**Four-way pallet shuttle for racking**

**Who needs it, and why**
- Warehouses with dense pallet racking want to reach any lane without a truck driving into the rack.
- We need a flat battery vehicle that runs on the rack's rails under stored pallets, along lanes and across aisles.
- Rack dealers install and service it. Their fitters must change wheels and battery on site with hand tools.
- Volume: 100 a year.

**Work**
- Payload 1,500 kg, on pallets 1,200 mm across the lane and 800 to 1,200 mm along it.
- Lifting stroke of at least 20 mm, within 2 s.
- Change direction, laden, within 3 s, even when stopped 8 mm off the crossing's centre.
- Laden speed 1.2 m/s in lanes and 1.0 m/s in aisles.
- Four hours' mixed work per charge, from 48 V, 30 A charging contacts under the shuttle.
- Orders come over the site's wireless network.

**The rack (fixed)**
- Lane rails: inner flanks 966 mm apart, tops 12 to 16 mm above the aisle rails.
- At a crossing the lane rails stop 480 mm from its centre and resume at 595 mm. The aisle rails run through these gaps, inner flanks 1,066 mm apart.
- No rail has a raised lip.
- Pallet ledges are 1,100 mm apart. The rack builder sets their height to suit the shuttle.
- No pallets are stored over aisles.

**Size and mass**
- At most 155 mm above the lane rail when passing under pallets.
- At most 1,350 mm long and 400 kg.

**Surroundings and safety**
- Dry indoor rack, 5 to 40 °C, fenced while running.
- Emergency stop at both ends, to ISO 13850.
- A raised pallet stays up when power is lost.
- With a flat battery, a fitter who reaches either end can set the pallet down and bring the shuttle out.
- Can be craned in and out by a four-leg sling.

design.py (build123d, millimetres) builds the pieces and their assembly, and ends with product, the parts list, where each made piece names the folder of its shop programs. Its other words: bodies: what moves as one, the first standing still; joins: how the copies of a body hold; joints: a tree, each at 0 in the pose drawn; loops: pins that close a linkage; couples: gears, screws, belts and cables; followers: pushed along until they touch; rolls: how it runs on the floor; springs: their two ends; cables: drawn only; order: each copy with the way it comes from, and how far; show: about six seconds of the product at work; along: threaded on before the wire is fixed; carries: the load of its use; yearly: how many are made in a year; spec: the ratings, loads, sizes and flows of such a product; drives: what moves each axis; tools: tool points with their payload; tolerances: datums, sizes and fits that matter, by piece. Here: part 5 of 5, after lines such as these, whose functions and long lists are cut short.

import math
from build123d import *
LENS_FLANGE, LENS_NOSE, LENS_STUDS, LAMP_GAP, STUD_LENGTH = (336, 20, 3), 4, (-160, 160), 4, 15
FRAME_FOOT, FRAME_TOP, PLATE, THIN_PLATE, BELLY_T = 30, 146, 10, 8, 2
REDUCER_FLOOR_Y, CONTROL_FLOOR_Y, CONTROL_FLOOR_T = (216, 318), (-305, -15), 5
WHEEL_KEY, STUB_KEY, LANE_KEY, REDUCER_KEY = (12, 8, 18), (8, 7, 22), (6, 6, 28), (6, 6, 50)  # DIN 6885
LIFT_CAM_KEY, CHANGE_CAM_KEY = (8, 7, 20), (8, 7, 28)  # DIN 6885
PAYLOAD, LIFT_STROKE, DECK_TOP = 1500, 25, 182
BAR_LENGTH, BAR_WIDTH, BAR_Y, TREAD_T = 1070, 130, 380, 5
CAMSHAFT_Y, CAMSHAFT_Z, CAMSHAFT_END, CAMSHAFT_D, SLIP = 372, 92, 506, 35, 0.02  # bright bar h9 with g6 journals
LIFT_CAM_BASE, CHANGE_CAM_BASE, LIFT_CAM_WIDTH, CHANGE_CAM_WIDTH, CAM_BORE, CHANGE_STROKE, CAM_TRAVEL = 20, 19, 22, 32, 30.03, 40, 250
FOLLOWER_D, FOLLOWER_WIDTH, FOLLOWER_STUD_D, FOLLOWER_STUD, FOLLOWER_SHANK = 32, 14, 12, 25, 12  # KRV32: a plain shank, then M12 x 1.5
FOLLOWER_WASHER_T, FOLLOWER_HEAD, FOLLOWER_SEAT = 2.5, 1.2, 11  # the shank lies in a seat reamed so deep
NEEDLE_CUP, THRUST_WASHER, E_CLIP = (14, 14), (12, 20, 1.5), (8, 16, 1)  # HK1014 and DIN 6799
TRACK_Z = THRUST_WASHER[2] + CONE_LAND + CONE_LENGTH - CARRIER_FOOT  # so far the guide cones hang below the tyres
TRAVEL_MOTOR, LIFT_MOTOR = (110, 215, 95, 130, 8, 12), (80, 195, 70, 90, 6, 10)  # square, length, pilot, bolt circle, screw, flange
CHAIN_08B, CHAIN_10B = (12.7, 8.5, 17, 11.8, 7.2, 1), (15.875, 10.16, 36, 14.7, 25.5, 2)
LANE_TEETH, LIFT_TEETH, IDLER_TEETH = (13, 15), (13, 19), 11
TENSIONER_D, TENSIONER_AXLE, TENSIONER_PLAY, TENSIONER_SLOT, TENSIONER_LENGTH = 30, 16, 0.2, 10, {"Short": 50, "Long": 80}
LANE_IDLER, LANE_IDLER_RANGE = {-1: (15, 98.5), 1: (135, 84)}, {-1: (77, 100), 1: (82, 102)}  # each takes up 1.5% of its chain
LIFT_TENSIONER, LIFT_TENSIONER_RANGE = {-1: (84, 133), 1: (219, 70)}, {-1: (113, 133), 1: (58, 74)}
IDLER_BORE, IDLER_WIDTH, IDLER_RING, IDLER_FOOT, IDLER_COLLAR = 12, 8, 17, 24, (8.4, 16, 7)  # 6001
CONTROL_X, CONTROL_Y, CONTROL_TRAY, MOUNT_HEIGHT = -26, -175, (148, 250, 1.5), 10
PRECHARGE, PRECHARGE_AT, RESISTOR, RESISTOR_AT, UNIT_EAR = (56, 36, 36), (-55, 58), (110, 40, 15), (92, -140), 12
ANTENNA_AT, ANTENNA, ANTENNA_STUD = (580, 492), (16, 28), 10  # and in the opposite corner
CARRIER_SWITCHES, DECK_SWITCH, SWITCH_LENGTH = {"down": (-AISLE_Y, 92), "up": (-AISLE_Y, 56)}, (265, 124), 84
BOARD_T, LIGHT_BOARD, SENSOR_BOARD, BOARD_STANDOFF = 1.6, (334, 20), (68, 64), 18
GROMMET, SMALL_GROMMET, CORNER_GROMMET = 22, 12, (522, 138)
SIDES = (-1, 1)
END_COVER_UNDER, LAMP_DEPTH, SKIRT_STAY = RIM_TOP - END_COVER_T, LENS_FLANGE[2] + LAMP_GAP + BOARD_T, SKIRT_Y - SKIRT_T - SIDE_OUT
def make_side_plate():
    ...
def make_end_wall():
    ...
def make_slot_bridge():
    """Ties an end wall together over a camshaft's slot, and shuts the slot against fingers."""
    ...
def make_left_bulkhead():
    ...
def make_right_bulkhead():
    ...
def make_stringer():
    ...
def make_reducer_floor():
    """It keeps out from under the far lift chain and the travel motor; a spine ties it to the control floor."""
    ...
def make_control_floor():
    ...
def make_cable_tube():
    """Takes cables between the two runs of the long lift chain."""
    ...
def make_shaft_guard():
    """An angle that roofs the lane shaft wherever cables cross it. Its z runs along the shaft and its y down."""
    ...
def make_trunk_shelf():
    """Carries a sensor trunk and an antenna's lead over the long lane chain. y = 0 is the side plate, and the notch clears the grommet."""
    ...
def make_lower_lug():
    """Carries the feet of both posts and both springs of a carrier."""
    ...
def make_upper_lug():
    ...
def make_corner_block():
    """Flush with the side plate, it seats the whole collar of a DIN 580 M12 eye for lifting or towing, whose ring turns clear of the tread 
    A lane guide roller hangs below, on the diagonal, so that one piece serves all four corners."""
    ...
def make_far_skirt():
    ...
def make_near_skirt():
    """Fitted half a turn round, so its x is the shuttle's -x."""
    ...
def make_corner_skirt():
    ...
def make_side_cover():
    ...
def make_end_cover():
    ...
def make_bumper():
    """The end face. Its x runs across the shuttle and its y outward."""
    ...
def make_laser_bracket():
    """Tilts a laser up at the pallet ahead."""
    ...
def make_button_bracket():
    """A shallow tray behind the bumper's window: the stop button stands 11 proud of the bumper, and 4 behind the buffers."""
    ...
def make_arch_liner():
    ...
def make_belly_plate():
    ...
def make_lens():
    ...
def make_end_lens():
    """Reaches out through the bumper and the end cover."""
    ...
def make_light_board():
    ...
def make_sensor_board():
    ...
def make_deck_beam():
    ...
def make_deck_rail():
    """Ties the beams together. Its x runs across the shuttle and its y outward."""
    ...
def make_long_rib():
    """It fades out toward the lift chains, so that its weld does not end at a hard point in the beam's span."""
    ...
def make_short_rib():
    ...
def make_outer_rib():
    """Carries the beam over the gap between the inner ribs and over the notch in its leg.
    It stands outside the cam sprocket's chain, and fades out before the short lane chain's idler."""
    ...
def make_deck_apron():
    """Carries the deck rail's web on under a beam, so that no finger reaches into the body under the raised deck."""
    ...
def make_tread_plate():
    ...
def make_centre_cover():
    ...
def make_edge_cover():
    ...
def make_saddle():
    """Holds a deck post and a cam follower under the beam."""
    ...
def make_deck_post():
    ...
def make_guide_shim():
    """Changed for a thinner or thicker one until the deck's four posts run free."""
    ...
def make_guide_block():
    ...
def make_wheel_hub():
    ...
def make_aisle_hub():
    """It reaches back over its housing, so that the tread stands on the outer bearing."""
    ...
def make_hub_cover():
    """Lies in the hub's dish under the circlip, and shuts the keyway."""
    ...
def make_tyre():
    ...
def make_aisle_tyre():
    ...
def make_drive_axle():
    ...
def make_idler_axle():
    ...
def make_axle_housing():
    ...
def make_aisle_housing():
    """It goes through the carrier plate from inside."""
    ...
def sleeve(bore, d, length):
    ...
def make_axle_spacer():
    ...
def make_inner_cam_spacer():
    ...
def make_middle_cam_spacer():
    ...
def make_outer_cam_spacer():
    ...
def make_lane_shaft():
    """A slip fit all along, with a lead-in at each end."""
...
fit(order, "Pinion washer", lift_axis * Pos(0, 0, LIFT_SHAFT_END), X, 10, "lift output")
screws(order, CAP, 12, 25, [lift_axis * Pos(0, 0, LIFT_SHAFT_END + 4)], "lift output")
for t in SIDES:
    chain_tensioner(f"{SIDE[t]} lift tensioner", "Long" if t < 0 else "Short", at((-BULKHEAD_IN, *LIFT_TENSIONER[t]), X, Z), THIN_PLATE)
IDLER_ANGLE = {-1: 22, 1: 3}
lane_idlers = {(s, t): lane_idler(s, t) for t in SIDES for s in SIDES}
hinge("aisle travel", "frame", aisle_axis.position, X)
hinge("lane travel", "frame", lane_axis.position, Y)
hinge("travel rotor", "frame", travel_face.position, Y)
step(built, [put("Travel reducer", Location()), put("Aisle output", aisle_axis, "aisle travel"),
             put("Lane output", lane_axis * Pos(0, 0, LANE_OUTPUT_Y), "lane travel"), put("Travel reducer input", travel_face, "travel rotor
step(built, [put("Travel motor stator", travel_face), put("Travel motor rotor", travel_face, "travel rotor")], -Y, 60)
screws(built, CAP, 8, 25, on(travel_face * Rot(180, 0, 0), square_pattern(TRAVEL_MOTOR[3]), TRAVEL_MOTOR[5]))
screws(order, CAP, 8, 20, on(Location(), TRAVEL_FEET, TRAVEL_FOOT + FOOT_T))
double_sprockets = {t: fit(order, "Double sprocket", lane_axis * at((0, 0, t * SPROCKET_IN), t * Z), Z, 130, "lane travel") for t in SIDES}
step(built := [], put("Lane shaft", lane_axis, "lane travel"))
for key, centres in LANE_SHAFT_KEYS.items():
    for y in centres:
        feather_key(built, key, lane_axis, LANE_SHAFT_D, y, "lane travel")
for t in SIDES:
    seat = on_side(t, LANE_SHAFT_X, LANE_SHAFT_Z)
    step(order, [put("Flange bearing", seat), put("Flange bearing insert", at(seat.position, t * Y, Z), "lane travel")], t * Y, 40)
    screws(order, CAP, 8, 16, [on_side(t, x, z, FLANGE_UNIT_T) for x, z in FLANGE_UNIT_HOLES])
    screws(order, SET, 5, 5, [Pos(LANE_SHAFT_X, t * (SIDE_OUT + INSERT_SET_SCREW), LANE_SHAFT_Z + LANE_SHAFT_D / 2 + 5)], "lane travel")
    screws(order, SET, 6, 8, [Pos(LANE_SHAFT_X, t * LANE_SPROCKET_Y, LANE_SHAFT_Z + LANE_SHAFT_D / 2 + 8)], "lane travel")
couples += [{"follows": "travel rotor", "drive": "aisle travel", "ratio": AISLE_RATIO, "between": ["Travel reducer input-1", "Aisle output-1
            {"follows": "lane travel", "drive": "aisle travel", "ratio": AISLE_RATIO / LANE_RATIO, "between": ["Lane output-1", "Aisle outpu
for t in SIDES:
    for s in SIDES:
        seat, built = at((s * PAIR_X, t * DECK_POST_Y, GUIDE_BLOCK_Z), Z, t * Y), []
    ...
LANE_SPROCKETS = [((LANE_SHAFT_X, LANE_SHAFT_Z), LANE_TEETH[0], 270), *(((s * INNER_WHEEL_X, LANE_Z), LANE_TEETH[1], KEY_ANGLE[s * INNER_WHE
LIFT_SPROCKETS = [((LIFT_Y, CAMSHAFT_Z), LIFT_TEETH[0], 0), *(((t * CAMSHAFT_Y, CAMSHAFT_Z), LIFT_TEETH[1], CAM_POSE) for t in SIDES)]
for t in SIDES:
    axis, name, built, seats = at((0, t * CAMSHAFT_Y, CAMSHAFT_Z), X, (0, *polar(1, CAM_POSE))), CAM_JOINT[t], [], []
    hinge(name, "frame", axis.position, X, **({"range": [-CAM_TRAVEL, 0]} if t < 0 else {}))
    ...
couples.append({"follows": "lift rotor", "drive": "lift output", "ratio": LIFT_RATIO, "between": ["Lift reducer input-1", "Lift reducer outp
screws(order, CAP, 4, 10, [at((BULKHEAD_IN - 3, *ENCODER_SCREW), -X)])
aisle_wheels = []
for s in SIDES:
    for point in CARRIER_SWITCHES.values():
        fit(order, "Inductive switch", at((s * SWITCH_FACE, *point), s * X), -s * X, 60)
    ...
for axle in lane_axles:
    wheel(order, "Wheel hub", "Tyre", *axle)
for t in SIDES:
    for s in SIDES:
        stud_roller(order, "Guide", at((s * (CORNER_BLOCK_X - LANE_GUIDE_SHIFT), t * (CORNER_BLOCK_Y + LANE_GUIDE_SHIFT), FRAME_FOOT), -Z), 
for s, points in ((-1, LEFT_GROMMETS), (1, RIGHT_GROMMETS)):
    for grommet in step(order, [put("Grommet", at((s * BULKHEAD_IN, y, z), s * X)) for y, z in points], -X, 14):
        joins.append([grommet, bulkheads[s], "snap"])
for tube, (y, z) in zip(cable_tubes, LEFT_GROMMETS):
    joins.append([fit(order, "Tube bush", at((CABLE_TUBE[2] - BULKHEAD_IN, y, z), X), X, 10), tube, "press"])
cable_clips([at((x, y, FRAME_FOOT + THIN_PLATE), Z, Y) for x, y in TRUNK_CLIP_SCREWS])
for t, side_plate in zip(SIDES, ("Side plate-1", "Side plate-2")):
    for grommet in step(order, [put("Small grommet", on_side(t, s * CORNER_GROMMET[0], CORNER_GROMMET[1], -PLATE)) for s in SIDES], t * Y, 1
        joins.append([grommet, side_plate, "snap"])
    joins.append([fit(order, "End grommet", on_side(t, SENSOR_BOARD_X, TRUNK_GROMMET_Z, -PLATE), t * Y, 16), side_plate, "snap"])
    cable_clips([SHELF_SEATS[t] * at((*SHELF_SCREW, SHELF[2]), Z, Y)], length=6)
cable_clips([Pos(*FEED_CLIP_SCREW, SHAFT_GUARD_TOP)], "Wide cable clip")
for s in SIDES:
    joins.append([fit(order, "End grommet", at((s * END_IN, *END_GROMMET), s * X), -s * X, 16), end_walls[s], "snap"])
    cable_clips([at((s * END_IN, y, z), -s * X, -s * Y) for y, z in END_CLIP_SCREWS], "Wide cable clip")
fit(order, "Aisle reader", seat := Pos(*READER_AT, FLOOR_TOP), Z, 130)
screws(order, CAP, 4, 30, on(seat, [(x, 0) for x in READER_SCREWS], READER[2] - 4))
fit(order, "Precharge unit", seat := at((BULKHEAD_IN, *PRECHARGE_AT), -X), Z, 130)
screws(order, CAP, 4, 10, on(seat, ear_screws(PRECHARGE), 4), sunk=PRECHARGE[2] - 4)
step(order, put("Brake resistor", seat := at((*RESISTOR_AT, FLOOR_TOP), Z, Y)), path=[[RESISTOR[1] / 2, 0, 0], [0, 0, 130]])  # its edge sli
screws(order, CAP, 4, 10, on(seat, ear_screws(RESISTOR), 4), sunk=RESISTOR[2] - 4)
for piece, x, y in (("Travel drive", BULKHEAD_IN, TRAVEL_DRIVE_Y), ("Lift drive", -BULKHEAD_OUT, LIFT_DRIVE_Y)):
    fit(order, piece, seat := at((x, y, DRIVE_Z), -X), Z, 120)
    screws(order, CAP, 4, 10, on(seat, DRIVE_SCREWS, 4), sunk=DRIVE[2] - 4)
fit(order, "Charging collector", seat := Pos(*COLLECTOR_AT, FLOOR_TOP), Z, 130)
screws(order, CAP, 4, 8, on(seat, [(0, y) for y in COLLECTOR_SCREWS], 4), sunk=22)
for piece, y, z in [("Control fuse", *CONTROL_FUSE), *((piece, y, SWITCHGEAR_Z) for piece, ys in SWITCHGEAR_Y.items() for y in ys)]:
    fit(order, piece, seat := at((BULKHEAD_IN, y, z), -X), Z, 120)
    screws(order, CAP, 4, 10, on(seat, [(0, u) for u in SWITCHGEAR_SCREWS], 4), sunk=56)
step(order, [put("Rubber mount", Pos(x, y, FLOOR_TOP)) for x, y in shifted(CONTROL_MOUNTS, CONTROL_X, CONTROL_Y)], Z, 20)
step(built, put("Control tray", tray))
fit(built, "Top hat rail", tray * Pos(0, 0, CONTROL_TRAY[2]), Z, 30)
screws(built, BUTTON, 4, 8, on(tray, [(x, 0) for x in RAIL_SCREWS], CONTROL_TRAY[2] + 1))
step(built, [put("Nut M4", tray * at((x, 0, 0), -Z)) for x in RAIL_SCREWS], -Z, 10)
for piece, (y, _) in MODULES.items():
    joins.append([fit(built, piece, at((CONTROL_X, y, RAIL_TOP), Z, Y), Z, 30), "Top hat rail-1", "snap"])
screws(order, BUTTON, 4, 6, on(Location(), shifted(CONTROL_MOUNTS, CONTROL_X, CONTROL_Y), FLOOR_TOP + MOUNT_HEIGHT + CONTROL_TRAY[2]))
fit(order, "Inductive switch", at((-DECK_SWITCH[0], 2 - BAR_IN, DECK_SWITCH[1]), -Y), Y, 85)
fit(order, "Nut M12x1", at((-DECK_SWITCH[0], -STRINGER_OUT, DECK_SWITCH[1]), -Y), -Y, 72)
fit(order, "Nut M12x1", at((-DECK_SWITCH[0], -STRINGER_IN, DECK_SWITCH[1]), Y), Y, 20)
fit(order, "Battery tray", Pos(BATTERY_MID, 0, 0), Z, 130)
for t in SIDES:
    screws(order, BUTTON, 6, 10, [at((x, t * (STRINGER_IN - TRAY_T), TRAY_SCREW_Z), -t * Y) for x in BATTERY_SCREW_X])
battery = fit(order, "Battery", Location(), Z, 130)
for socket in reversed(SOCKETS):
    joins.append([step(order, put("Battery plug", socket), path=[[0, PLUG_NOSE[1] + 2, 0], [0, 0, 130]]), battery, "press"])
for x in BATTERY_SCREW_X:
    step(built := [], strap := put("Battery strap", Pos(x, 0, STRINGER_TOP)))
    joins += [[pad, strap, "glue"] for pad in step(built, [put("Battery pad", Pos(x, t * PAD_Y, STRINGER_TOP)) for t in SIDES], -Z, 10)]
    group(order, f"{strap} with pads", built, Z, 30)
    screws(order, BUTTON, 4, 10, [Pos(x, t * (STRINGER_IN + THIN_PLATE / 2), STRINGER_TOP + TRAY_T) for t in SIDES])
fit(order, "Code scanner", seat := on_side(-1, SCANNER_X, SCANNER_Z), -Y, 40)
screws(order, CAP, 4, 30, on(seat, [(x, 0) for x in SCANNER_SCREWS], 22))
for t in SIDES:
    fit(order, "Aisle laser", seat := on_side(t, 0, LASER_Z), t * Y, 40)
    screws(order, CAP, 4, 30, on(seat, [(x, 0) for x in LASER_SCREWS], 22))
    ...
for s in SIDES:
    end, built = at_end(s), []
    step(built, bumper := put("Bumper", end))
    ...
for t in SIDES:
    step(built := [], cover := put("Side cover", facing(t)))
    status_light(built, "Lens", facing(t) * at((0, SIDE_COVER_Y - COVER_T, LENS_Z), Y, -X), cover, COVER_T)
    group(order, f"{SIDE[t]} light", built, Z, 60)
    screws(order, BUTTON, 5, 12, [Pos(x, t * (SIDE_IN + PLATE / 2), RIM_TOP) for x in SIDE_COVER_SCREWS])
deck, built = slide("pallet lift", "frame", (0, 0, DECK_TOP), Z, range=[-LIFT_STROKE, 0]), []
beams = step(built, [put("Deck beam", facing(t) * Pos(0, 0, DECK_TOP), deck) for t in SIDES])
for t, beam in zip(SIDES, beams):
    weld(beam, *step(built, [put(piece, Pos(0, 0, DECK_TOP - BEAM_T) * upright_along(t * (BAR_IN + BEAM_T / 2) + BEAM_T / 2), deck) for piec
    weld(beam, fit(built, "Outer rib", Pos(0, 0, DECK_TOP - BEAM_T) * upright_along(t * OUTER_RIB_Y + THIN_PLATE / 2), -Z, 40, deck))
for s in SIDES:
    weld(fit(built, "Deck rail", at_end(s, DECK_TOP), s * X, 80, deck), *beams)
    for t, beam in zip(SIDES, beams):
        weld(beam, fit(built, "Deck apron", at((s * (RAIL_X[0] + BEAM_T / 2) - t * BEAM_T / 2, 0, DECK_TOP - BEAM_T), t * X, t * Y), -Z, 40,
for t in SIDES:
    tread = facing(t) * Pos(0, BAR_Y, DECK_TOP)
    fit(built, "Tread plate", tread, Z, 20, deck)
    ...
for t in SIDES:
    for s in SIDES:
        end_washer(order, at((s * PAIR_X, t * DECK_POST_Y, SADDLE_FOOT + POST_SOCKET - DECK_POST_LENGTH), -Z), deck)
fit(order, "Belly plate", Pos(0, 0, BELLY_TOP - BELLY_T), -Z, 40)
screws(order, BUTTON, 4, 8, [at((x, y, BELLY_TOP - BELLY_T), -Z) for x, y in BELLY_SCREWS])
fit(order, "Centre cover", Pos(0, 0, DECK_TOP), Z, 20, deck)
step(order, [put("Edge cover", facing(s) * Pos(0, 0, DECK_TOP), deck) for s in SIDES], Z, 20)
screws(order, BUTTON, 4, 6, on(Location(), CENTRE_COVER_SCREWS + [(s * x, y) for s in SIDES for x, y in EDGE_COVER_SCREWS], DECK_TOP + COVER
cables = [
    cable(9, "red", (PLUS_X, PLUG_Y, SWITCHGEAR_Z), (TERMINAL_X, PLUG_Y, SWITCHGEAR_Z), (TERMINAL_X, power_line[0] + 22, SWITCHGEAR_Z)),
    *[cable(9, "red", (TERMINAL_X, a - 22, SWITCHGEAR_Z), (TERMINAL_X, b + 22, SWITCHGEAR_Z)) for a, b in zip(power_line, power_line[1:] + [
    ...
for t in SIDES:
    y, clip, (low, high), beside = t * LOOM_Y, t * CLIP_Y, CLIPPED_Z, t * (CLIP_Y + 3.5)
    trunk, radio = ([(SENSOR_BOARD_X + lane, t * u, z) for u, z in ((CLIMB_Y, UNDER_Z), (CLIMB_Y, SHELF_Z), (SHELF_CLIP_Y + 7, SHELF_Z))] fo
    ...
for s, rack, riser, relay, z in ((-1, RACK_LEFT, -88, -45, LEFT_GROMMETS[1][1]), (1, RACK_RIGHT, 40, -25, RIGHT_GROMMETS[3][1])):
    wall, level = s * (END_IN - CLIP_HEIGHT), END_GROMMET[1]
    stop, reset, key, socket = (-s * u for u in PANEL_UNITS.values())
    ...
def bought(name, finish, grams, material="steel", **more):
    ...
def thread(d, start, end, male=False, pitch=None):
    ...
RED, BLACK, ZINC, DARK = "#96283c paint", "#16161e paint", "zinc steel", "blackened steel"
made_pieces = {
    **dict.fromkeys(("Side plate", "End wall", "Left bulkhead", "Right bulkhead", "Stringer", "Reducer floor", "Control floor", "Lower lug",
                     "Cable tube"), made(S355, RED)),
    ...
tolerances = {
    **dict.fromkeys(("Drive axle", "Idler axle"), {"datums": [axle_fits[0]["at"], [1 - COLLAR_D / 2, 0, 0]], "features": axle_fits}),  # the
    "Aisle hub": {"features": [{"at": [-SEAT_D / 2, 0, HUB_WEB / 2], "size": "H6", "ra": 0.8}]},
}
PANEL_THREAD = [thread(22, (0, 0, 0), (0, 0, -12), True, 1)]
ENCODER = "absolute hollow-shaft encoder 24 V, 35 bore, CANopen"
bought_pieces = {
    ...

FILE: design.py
    "Rubber mount": bought("anti-vibration mount 15 x 10, M4", "black rubber", 6,
                           threads=[thread(4, (0, 0, 0), (0, 0, 0.5 - CONTROL_FLOOR_T), True), thread(4, (0, 0, MOUNT_HEIGHT), (0, 0, MOUNT_HEIGHT - 6))]),
    "Buffer": bought("rubber buffer 20 x 15 on an M6 stud", "black rubber", 14, threads=[thread(6, (0, 0, 0), (0, 0, -16), True)]),
    "Grommet": bought("grommet for a 22 hole in 8 plate", "black rubber", 3, "rubber EPDM"),
    "End grommet": bought("grommet for a 22 hole in 10 plate", "black rubber", 3, "rubber EPDM"),
    "Small grommet": bought("grommet for a 12 hole in 10 plate", "black rubber", 2, "rubber EPDM"),
    "Charging collector": bought("charging collector, two poles, 48 V 40 A", "black plastic", 260, "PA6-GF30 V0"),
    "Antenna": bought("stub antenna 2.4 and 5 GHz, M12 x 1, with its lead at the side", "black plastic", 20, "ABS", threads=[thread(12, (0, 0, 0), (0, 0, -ANTENNA_STUD), True, 1)]),
    "Inductive switch": bought("inductive switch M12 x 1, 24 V", "nickel", 35, "brass", threads=[thread(12, (0, 0, 0), (0, 0, -SWITCH_LENGTH), True, 1)]),
    "Cam encoder": bought(ENCODER, "aluminium", 280, "aluminium"),
    "Cam encoder hub": bought(ENCODER, "steel", 120, threads=[thread(5, (-CAMSHAFT_D / 2, 0, -34), (-CAMSHAFT_D / 2 - 5, 0, -34))]),
    "Code scanner": bought("rail code scanner 24 V", "black plastic", 160, "ABS"),
    "Aisle reader": bought("Data Matrix position reader 24 V, with its own light, CANopen", "black plastic", 90, "ABS"),
    "Pallet laser": bought("laser distance sensor 24 V, 2 m", "black plastic", 70, "ABS"),
    "Aisle laser": bought("laser distance sensor 24 V, 4 m", "black plastic", 45, "ABS"),
    "Lane laser": bought("laser distance sensor 24 V, 8 m", "black plastic", 70, "ABS"),
    "Pallet sensor": bought("laser proximity sensor 24 V, 300 mm", "black plastic", 20, "ABS"),
    "Stop button": bought("emergency stop button 22 mm, two break contacts, 24 V", "red plastic", 45, "PA6", threads=PANEL_THREAD),
    "Reset button": bought("push button 22 mm, one make contact, 24 V", "blue plastic", 25, "PA6", threads=PANEL_THREAD),
    "Key switch": bought("key switch 22 mm, two positions, key free in both, 60 V", "black plastic", 50, "PA6", threads=PANEL_THREAD),
    "Service socket": bought("panel socket 22 mm, two power poles for 48 V 16 A and six signal poles, with cap", "black plastic", 25, "PA6", threads=PANEL_THREAD),
    "Button nut": bought("panel nut M22 x 1", "black plastic", 4, "PA6", threads=[thread(22, (0, 0, 0), (0, 0, 6), pitch=1)]),
    "Standoff": bought("hexagon standoff M3 x 18, male and female", "brass", 4, "brass",
                       threads=[thread(3, (0, 0, 0), (0, 0, -6), True), thread(3, (0, 0, BOARD_STANDOFF), (0, 0, BOARD_STANDOFF - 8))]),
    "Skirt standoff": bought("hexagon standoff M5 x 35, male and female", ZINC, 15,
                             threads=[thread(5, (0, 0, 0), (0, 0, -8), True), thread(5, (0, 0, SKIRT_STAY), (0, 0, SKIRT_STAY - 12))]),
    "Stud": {"bought": "STUD M3x15"},
    "Lamp spacer": bought("nylon spacer 3.2 x 6 x 4", "white plastic", 0.1, "PA6"),
    "Nut M3": {"bought": "ISO4032 M3"},
    "Nut M4": {"bought": "ISO4032 M4"},
    "Nut M12x1": {"bought": "ISO4035 M12x1"},
    **{piece: {"bought": f"{standard} M{d}x{length}", "finish": ZINC if standard in (BUTTON, SUNK) else DARK} for piece, (standard, d, length) in screw_pieces.items()},
}


def copies(piece, shape):
    return [Pos(0, 0, TRACK_Z) * place * shape for place in places[piece]]


def screw_copies(piece):
    return copies(piece, make_screw(*screw_pieces[piece]))


if __name__ == "__main__":
    assembly = Compound(children=[
        *copies("Side plate", make_side_plate()),  # Side plate
        *copies("End wall", make_end_wall()),  # End wall
        *copies("Left bulkhead", make_left_bulkhead()),  # Left bulkhead
        *copies("Right bulkhead", make_right_bulkhead()),  # Right bulkhead
        *copies("Stringer", make_stringer()),  # Stringer
        *copies("Reducer floor", make_reducer_floor()),  # Reducer floor
        *copies("Control floor", make_control_floor()),  # Control floor
        *copies("Lower lug", make_lower_lug()),  # Lower lug
        *copies("Upper lug", make_upper_lug()),  # Upper lug
        *copies("Corner block", make_corner_block()),  # Corner block
        *copies("Cable tube", make_cable_tube()),  # Cable tube
        *copies("Near skirt", make_near_skirt()),  # Near skirt
        *copies("Far skirt", make_far_skirt()),  # Far skirt
        *copies("Corner skirt", make_corner_skirt()),  # Corner skirt
        *copies("Side cover", make_side_cover()),  # Side cover
        *copies("Centre cover", make_centre_cover()),  # Centre cover
        *copies("Edge cover", make_edge_cover()),  # Edge cover
        *copies("Arch liner", make_arch_liner()),  # Arch liner
        *copies("Belly plate", make_belly_plate()),  # Belly plate
        *copies("Hub cover", make_hub_cover()),  # Hub cover
        *copies("Deck beam", make_deck_beam()),  # Deck beam
        *copies("Deck rail", make_deck_rail()),  # Deck rail
        *copies("Long rib", make_long_rib()),  # Long rib
        *copies("Short rib", make_short_rib()),  # Short rib
        *copies("Outer rib", make_outer_rib()),  # Outer rib
        *copies("Deck apron", make_deck_apron()),  # Deck apron
        *copies("Carrier plate", make_carrier_plate()),  # Carrier plate
        *copies("Spring lug", make_spring_lug()),  # Spring lug
        *copies("Button bracket", make_button_bracket()),  # Button bracket
        *copies("Battery tray", make_battery_tray()),  # Battery tray
        *copies("Battery strap", make_battery_strap()),  # Battery strap
        *copies("Control tray", make_control_tray()),  # Control tray
        *copies("Cardan guard", make_cardan_guard()),  # Cardan guard
        *copies("Guide shim", make_guide_shim()),  # Guide shim
        *copies("Saddle", make_saddle()),  # Saddle
        *copies("Guide block", make_guide_block()),  # Guide block
        *copies("Slide block", make_slide_block()),  # Slide block
        *copies("Cam block", make_cam_block()),  # Cam block
        *copies("Axle housing", make_axle_housing()),  # Axle housing
        *copies("Aisle housing", make_aisle_housing()),  # Aisle housing
        *copies("Spring seat", make_spring_seat()),  # Spring seat
        *copies("Axle spacer", make_axle_spacer()),  # Axle spacer
        *copies("Inner cam spacer", make_inner_cam_spacer()),  # Inner cam spacer
        *copies("Middle cam spacer", make_middle_cam_spacer()),  # Middle cam spacer
        *copies("Outer cam spacer", make_outer_cam_spacer()),  # Outer cam spacer
        *copies("Slot bridge", make_slot_bridge()),  # Slot bridge
        *copies("Drive axle", make_drive_axle()),  # Drive axle
        *copies("Idler axle", make_idler_axle()),  # Idler axle
        *copies("Lane shaft", make_lane_shaft()),  # Lane shaft
        *copies("Camshaft", make_camshaft()),  # Camshaft
        *copies("Deck post", make_deck_post()),  # Deck post
        *copies("Carrier post", make_carrier_post()),  # Carrier post
        *copies("Lift cam", make_lift_cam()),  # Lift cam
        *copies("Change cam", make_change_cam()),  # Change cam
        *copies("Short tensioner", make_short_tensioner()),  # Short tensioner
        *copies("Long tensioner", make_long_tensioner()),  # Long tensioner
        *copies("Light board", make_light_board()),  # Light board
        *copies("Sensor board", make_sensor_board()),  # Sensor board
        *copies("Bumper", make_bumper()),  # Bumper
        *copies("Laser bracket", make_laser_bracket()),  # Laser bracket
        *copies("Tread plate", make_tread_plate()),  # Tread plate
        *copies("End cover", make_end_cover()),  # End cover
        *copies("Lens", make_lens()),  # Lens
        *copies("End lens", make_end_lens()),  # End lens
        *copies("Wheel hub", make_wheel_hub()),  # Wheel hub
        *copies("Aisle hub", make_aisle_hub()),  # Aisle hub
        *copies("Tyre", make_tyre()),  # Tyre
        *copies("Aisle tyre", make_aisle_tyre()),  # Aisle tyre
        *copies("Return spring", make_return_spring()),  # Return spring
        *copies("Shaft guard", make_shaft_guard()),  # Shaft guard
        *copies("Trunk shelf", make_trunk_shelf()),  # Trunk shelf
        *copies("Idler slide", make_idler_slide()),  # Idler slide
        *copies("Short idler post", make_short_idler_post()),  # Short idler post
        *copies("Long idler post", make_long_idler_post()),  # Long idler post
        *copies("Guide cone", make_guide_cone()),  # Guide cone
        *copies("Bearing inner ring", make_inner_ring()),  # Bearing inner ring
        *copies("Bearing outer ring", make_outer_ring()),  # Bearing outer ring
        *copies("Wheel circlip", make_wheel_circlip()),  # Wheel circlip
        *copies("Bore circlip", make_bore_circlip()),  # Bore circlip
        *copies("Locknut", make_locknut()),  # Locknut

        *copies("Key 12x8x18", make_wheel_key()),  # Key 12x8x18
        *copies("Key 8x7x22", make_key(STUB_KEY)),  # Key 8x7x22
        *copies("Key 6x6x28", make_key(LANE_KEY)),  # Key 6x6x28
        *copies("Key 6x6x50", make_key(REDUCER_KEY)),  # Key 6x6x50
        *copies("Key 8x7x20", make_key(LIFT_CAM_KEY)),  # Key 8x7x20
        *copies("Key 8x7x28", make_key(CHANGE_CAM_KEY)),  # Key 8x7x28
        *copies("End washer", make_washer(11, 34, 3)),  # End washer
        *copies("Tensioner washer", make_washer(8.4, 24, 2)),  # Tensioner washer
        *copies("Short tensioner spacer", sleeve(8.4, TENSIONER_AXLE, TENSIONER_LENGTH["Short"])),  # Short tensioner spacer
        *copies("Long tensioner spacer", sleeve(8.4, TENSIONER_AXLE, TENSIONER_LENGTH["Long"])),  # Long tensioner spacer
        *copies("T-nut", make_t_nut()),  # T-nut
        *copies("Pinion washer", make_washer(13.5, 44, 4)),  # Pinion washer
        *copies("Cover washer", make_washer(4.3, 12, 1)),  # Cover washer
        *copies("Needle cup", make_needle_cup()),  # Needle cup
        *copies("Thrust washer", make_washer(*THRUST_WASHER)),  # Thrust washer
        *copies("E-clip", make_e_clip()),  # E-clip
        *copies("Eye plug", make_eye_plug()),  # Eye plug
        *copies("Idler collar", sleeve(*IDLER_COLLAR)),  # Idler collar
        *copies("Washer M12", make_washer(13, 24, FOLLOWER_WASHER_T)),  # Washer M12
        *copies("Dowel", make_dowel()),  # Dowel
        *copies("Bush", make_bush()),  # Bush
        *copies("Follower stud", make_follower_stud(FOLLOWER_STUD_D, FOLLOWER_STUD, FOLLOWER_WIDTH)),  # Follower stud
        *copies("Follower roller", make_follower_roller(FOLLOWER_STUD_D, FOLLOWER_D, FOLLOWER_WIDTH)),  # Follower roller
        *copies("Change follower stud", make_follower_stud(FOLLOWER_STUD_D, FOLLOWER_STUD, FOLLOWER_WIDTH)),  # Change follower stud
        *copies("Change follower roller", make_follower_roller(FOLLOWER_STUD_D, FOLLOWER_D, FOLLOWER_WIDTH)),  # Change follower roller
        *copies("Guide stud", make_guide_stud()),  # Guide stud
        *copies("Guide roller", make_guide_roller()),  # Guide roller
        *copies("Flange bearing", make_flange_unit()),  # Flange bearing
        *copies("Flange bearing insert", make_flange_insert()),  # Flange bearing insert
        *copies("Wheel sprocket", make_wheel_sprocket()),  # Wheel sprocket
        *copies("Double sprocket", make_double_sprocket()),  # Double sprocket
        *copies("Lift pinion", make_lift_pinion()),  # Lift pinion
        *copies("Cam sprocket", make_cam_sprocket()),  # Cam sprocket
        *copies("Locking assembly", make_locking_assembly()),  # Locking assembly
        *copies("Idler sprocket", make_idler_sprocket()),  # Idler sprocket
        *copies("Idler ring", make_idler_ring()),  # Idler ring
        *copies("Long lane chain", make_chain(CHAIN_08B, LANE_SPROCKETS[0], LANE_IDLER[-1], -1, LANE_SPROCKETS[1], (IDLER_TEETH, IDLER_ANGLE[-1]))),  # Long lane chain
        *copies("Short lane chain", make_chain(CHAIN_08B, LANE_SPROCKETS[2], LANE_IDLER[1], 1, LANE_SPROCKETS[0], (IDLER_TEETH, IDLER_ANGLE[1]))),  # Short lane chain
        *copies("Long lift chain", make_chain(CHAIN_10B, LIFT_SPROCKETS[0], LIFT_TENSIONER[-1], -1, LIFT_SPROCKETS[1])),  # Long lift chain
        *copies("Short lift chain", make_chain(CHAIN_10B, LIFT_SPROCKETS[0], LIFT_TENSIONER[1], 1, LIFT_SPROCKETS[2])),  # Short lift chain
        *copies("Travel motor stator", make_stator(TRAVEL_MOTOR)),  # Travel motor stator
        *copies("Travel motor rotor", make_rotor(TRAVEL_MOTOR)),  # Travel motor rotor
        *copies("Lift motor stator", make_stator(LIFT_MOTOR)),  # Lift motor stator
        *copies("Lift motor rotor", make_rotor(LIFT_MOTOR)),  # Lift motor rotor
        *copies("Travel reducer", make_travel_reducer()),  # Travel reducer
        *copies("Travel reducer input", make_reducer_input(TRAVEL_INPUT_LENGTH)),  # Travel reducer input
        *copies("Aisle output", make_aisle_output()),  # Aisle output
        *copies("Lane output", make_lane_output()),  # Lane output
        *copies("Lift reducer", make_lift_reducer()),  # Lift reducer
        *copies("Lift reducer input", make_reducer_input(LIFT_INPUT_LENGTH)),  # Lift reducer input
        *copies("Lift reducer output", make_lift_output()),  # Lift reducer output
        *copies("Cardan yoke", make_cardan_yoke()),  # Cardan yoke
        *copies("Cardan cross", make_cardan_cross()),  # Cardan cross
        *copies("Cardan tube", make_cardan_tube()),  # Cardan tube
        *copies("Cardan spline", make_cardan_spline()),  # Cardan spline
        *copies("Battery", make_battery()),  # Battery
        *copies("Battery plug", make_battery_plug()),  # Battery plug
        *copies("Precharge unit", make_eared_unit(PRECHARGE)),  # Precharge unit
        *copies("Brake resistor", make_eared_unit(RESISTOR)),  # Brake resistor
        *copies("Travel drive", make_servo_drive()),  # Travel drive
        *copies("Lift drive", make_servo_drive()),  # Lift drive
        *copies("Fuse", make_fuse()),  # Fuse
        *copies("Control fuse", make_fuse()),  # Control fuse
        *copies("Battery pad", make_battery_pad()),  # Battery pad
        *copies("Cable clip", make_cable_clip(10)),  # Cable clip
        *copies("Wide cable clip", make_cable_clip(12)),  # Wide cable clip
        *copies("Tube bush", make_tube_bush()),  # Tube bush
        *copies("Isolator", make_isolator()),  # Isolator
        *copies("Contactor", make_contactor()),  # Contactor
        *copies("Controller", make_module("Controller")),  # Controller
        *copies("Safety relay", make_module("Safety relay")),  # Safety relay
        *copies("Wireless client", make_module("Wireless client")),  # Wireless client
        *copies("Converter", make_module("Converter")),  # Converter
        *copies("Rescue module", make_module("Rescue module")),  # Rescue module
        *copies("Top hat rail", make_top_hat_rail()),  # Top hat rail
        *copies("Rubber mount", make_rubber_mount()),  # Rubber mount
        *copies("Buffer", make_buffer()),  # Buffer
        *copies("Grommet", make_grommet(GROMMET, THIN_PLATE)),  # Grommet
        *copies("End grommet", make_grommet(GROMMET, PLATE)),  # End grommet
        *copies("Small grommet", make_grommet(SMALL_GROMMET, PLATE)),  # Small grommet
        *copies("Charging collector", make_collector()),  # Charging collector
        *copies("Antenna", make_antenna()),  # Antenna
        *copies("Inductive switch", make_inductive_switch()),  # Inductive switch
        *copies("Cam encoder", make_encoder()),  # Cam encoder
        *copies("Cam encoder hub", make_encoder_hub()),  # Cam encoder hub
        *copies("Code scanner", make_scanner()),  # Code scanner
        *copies("Aisle reader", make_aisle_reader()),  # Aisle reader
        *copies("Aisle laser", make_aisle_laser()),  # Aisle laser
        *copies("Lane laser", make_lane_laser()),  # Lane laser
        *copies("Pallet laser", make_lane_laser()),  # Pallet laser
        *copies("Pallet sensor", make_up_sensor()),  # Pallet sensor
        *copies("Stop button", make_stop_button()),  # Stop button
        *copies("Reset button", make_reset_button()),  # Reset button
        *copies("Key switch", make_key_switch()),  # Key switch
        *copies("Service socket", make_service_socket()),  # Service socket
        *copies("Button nut", make_nut(22, 27, 6)),  # Button nut
        *copies("Standoff", make_standoff(3, 5.5, BOARD_STANDOFF)),  # Standoff
        *copies("Skirt standoff", make_standoff(5, 8, SKIRT_STAY)),  # Skirt standoff
        *copies("Stud", make_stud()),  # Stud
        *copies("Lamp spacer", make_washer(3.2, 6, LAMP_GAP)),  # Lamp spacer
        *copies("Nut M3", make_nut(3, 5.5, 2.4)),  # Nut M3
        *copies("Nut M4", make_nut(4, 7, 3.2)),  # Nut M4
        *copies("Nut M12x1", make_nut(12, 18, 6)),  # Nut M12x1
        *screw_copies("Countersunk screw M5x10"),  # Countersunk screw M5x10
        *screw_copies("Countersunk screw M6x20"),  # Countersunk screw M6x20
        *screw_copies("Countersunk screw M10x30"),  # Countersunk screw M10x30
        *screw_copies("Hexagon bolt M8x20"),  # Hexagon bolt M8x20
        *screw_copies("Hexagon bolt M8x30"),  # Hexagon bolt M8x30
        *screw_copies("Hexagon bolt M8x65"),  # Hexagon bolt M8x65
        *screw_copies("Hexagon bolt M8x70"),  # Hexagon bolt M8x70
        *screw_copies("Hexagon bolt M8x100"),  # Hexagon bolt M8x100
        *screw_copies("Set screw M5x5"),  # Set screw M5x5
        *screw_copies("Set screw M6x8"),  # Set screw M6x8
        *screw_copies("Cap screw M3x16"),  # Cap screw M3x16
        *screw_copies("Cap screw M4x8"),  # Cap screw M4x8
        *screw_copies("Cap screw M4x10"),  # Cap screw M4x10
        *screw_copies("Cap screw M4x25"),  # Cap screw M4x25
        *screw_copies("Cap screw M4x30"),  # Cap screw M4x30
        *screw_copies("Cap screw M6x20"),  # Cap screw M6x20
        *screw_copies("Cap screw M8x16"),  # Cap screw M8x16
        *screw_copies("Cap screw M8x20"),  # Cap screw M8x20
        *screw_copies("Cap screw M8x25"),  # Cap screw M8x25
        *screw_copies("Cap screw M8x35"),  # Cap screw M8x35
        *screw_copies("Cap screw M10x30"),  # Cap screw M10x30
        *screw_copies("Cap screw M12x25"),  # Cap screw M12x25
        *screw_copies("Button screw M3x6"),  # Button screw M3x6
        *screw_copies("Button screw M4x6"),  # Button screw M4x6
        *screw_copies("Button screw M4x8"),  # Button screw M4x8
        *screw_copies("Button screw M4x10"),  # Button screw M4x10
        *screw_copies("Button screw M5x10"),  # Button screw M5x10
        *screw_copies("Button screw M5x12"),  # Button screw M5x12
        *screw_copies("Button screw M5x20"),  # Button screw M5x20
        *screw_copies("Button screw M6x10"),  # Button screw M6x10
        *screw_copies("Button screw M6x16"),  # Button screw M6x16
        *screw_copies("Button screw M10x20"),  # Button screw M10x20
    ])

product = {
    "name": "Four-way pallet shuttle",
    "yearly": 100,
    "pieces": {**{name: {"folder": name.lower().replace(" ", "_"), **piece} for name, piece in made_pieces.items()}, **bought_pieces},
    "bodies": bodies,
    "joins": joins,
    "joints": joints,
    "couples": couples,
    "followers": followers,
    "loops": loops,
    "springs": springs,
    "rolls": {"along": [0, 1, 0], "wheels": aisle_wheels, "driven_by": "far right aisle wheel"},
    # The travel motor also drives the lane wheels, 52 N m rated and 155 peak, through "lane travel"; it is listed once
    # The cams' torques are the reducer's limits, to which the lift drive's current is set
    "drives": [
        {"joint": "aisle travel", "by": ["Travel motor stator-1", "Travel motor rotor-1"], "rated": 56, "peak": 168, "speed": 1440, "brake": True},
        {"joint": "cams", "by": ["Lift motor stator-1", "Lift motor rotor-1"], "rated": 480, "peak": 860, "speed": 61, "brake": True},
    ],
    # The pallet of 1500 kg lies on both bars, and each carries half of it
    "tools": [{"on": f"Tread plate-{n}", "at": in_assembly((0, t * BAR_Y, DECK_TOP + TREAD_T)), "payload_kg": PAYLOAD / 2} for n, t in enumerate(SIDES, 1)],
    "carries": [{"on": ["Tread plate-1", "Tread plate-2"], "newtons": 14700}],
    "tolerances": tolerances,
    "cables": cables,
    "order": order,
    "show": [{"light": True, "seconds": 0.3}, {"move": {"aisle travel": 540}, "seconds": 1.5}, {"move": {"cams": -CAM_TRAVEL}, "seconds": 2},
             {"move": {"cams": 0}, "seconds": 2}, {"move": {"aisle travel": 0}, "seconds": 1.5}],
    # A loaded wheel change takes 370 N m: 17.8 kN of weight, 1.7 of springs and 6.2 of friction in the bushes, on both carriers together
    "spec": {"size": [1220, 1064, 206], "grams": 350000, "volts": 48, "watts": 2500,
             "work": [{"drive": "cams", "by": "motor", "out": "pallet lift", "travel": LIFT_STROKE, "newtons": 15300, "rated": 480000},
                      *({"drive": "cams", "by": "motor", "out": f"{end} wheel change", "travel": CHANGE_STROKE, "newtons": 8900, "rated": 480000} for end in END.values())]},
}
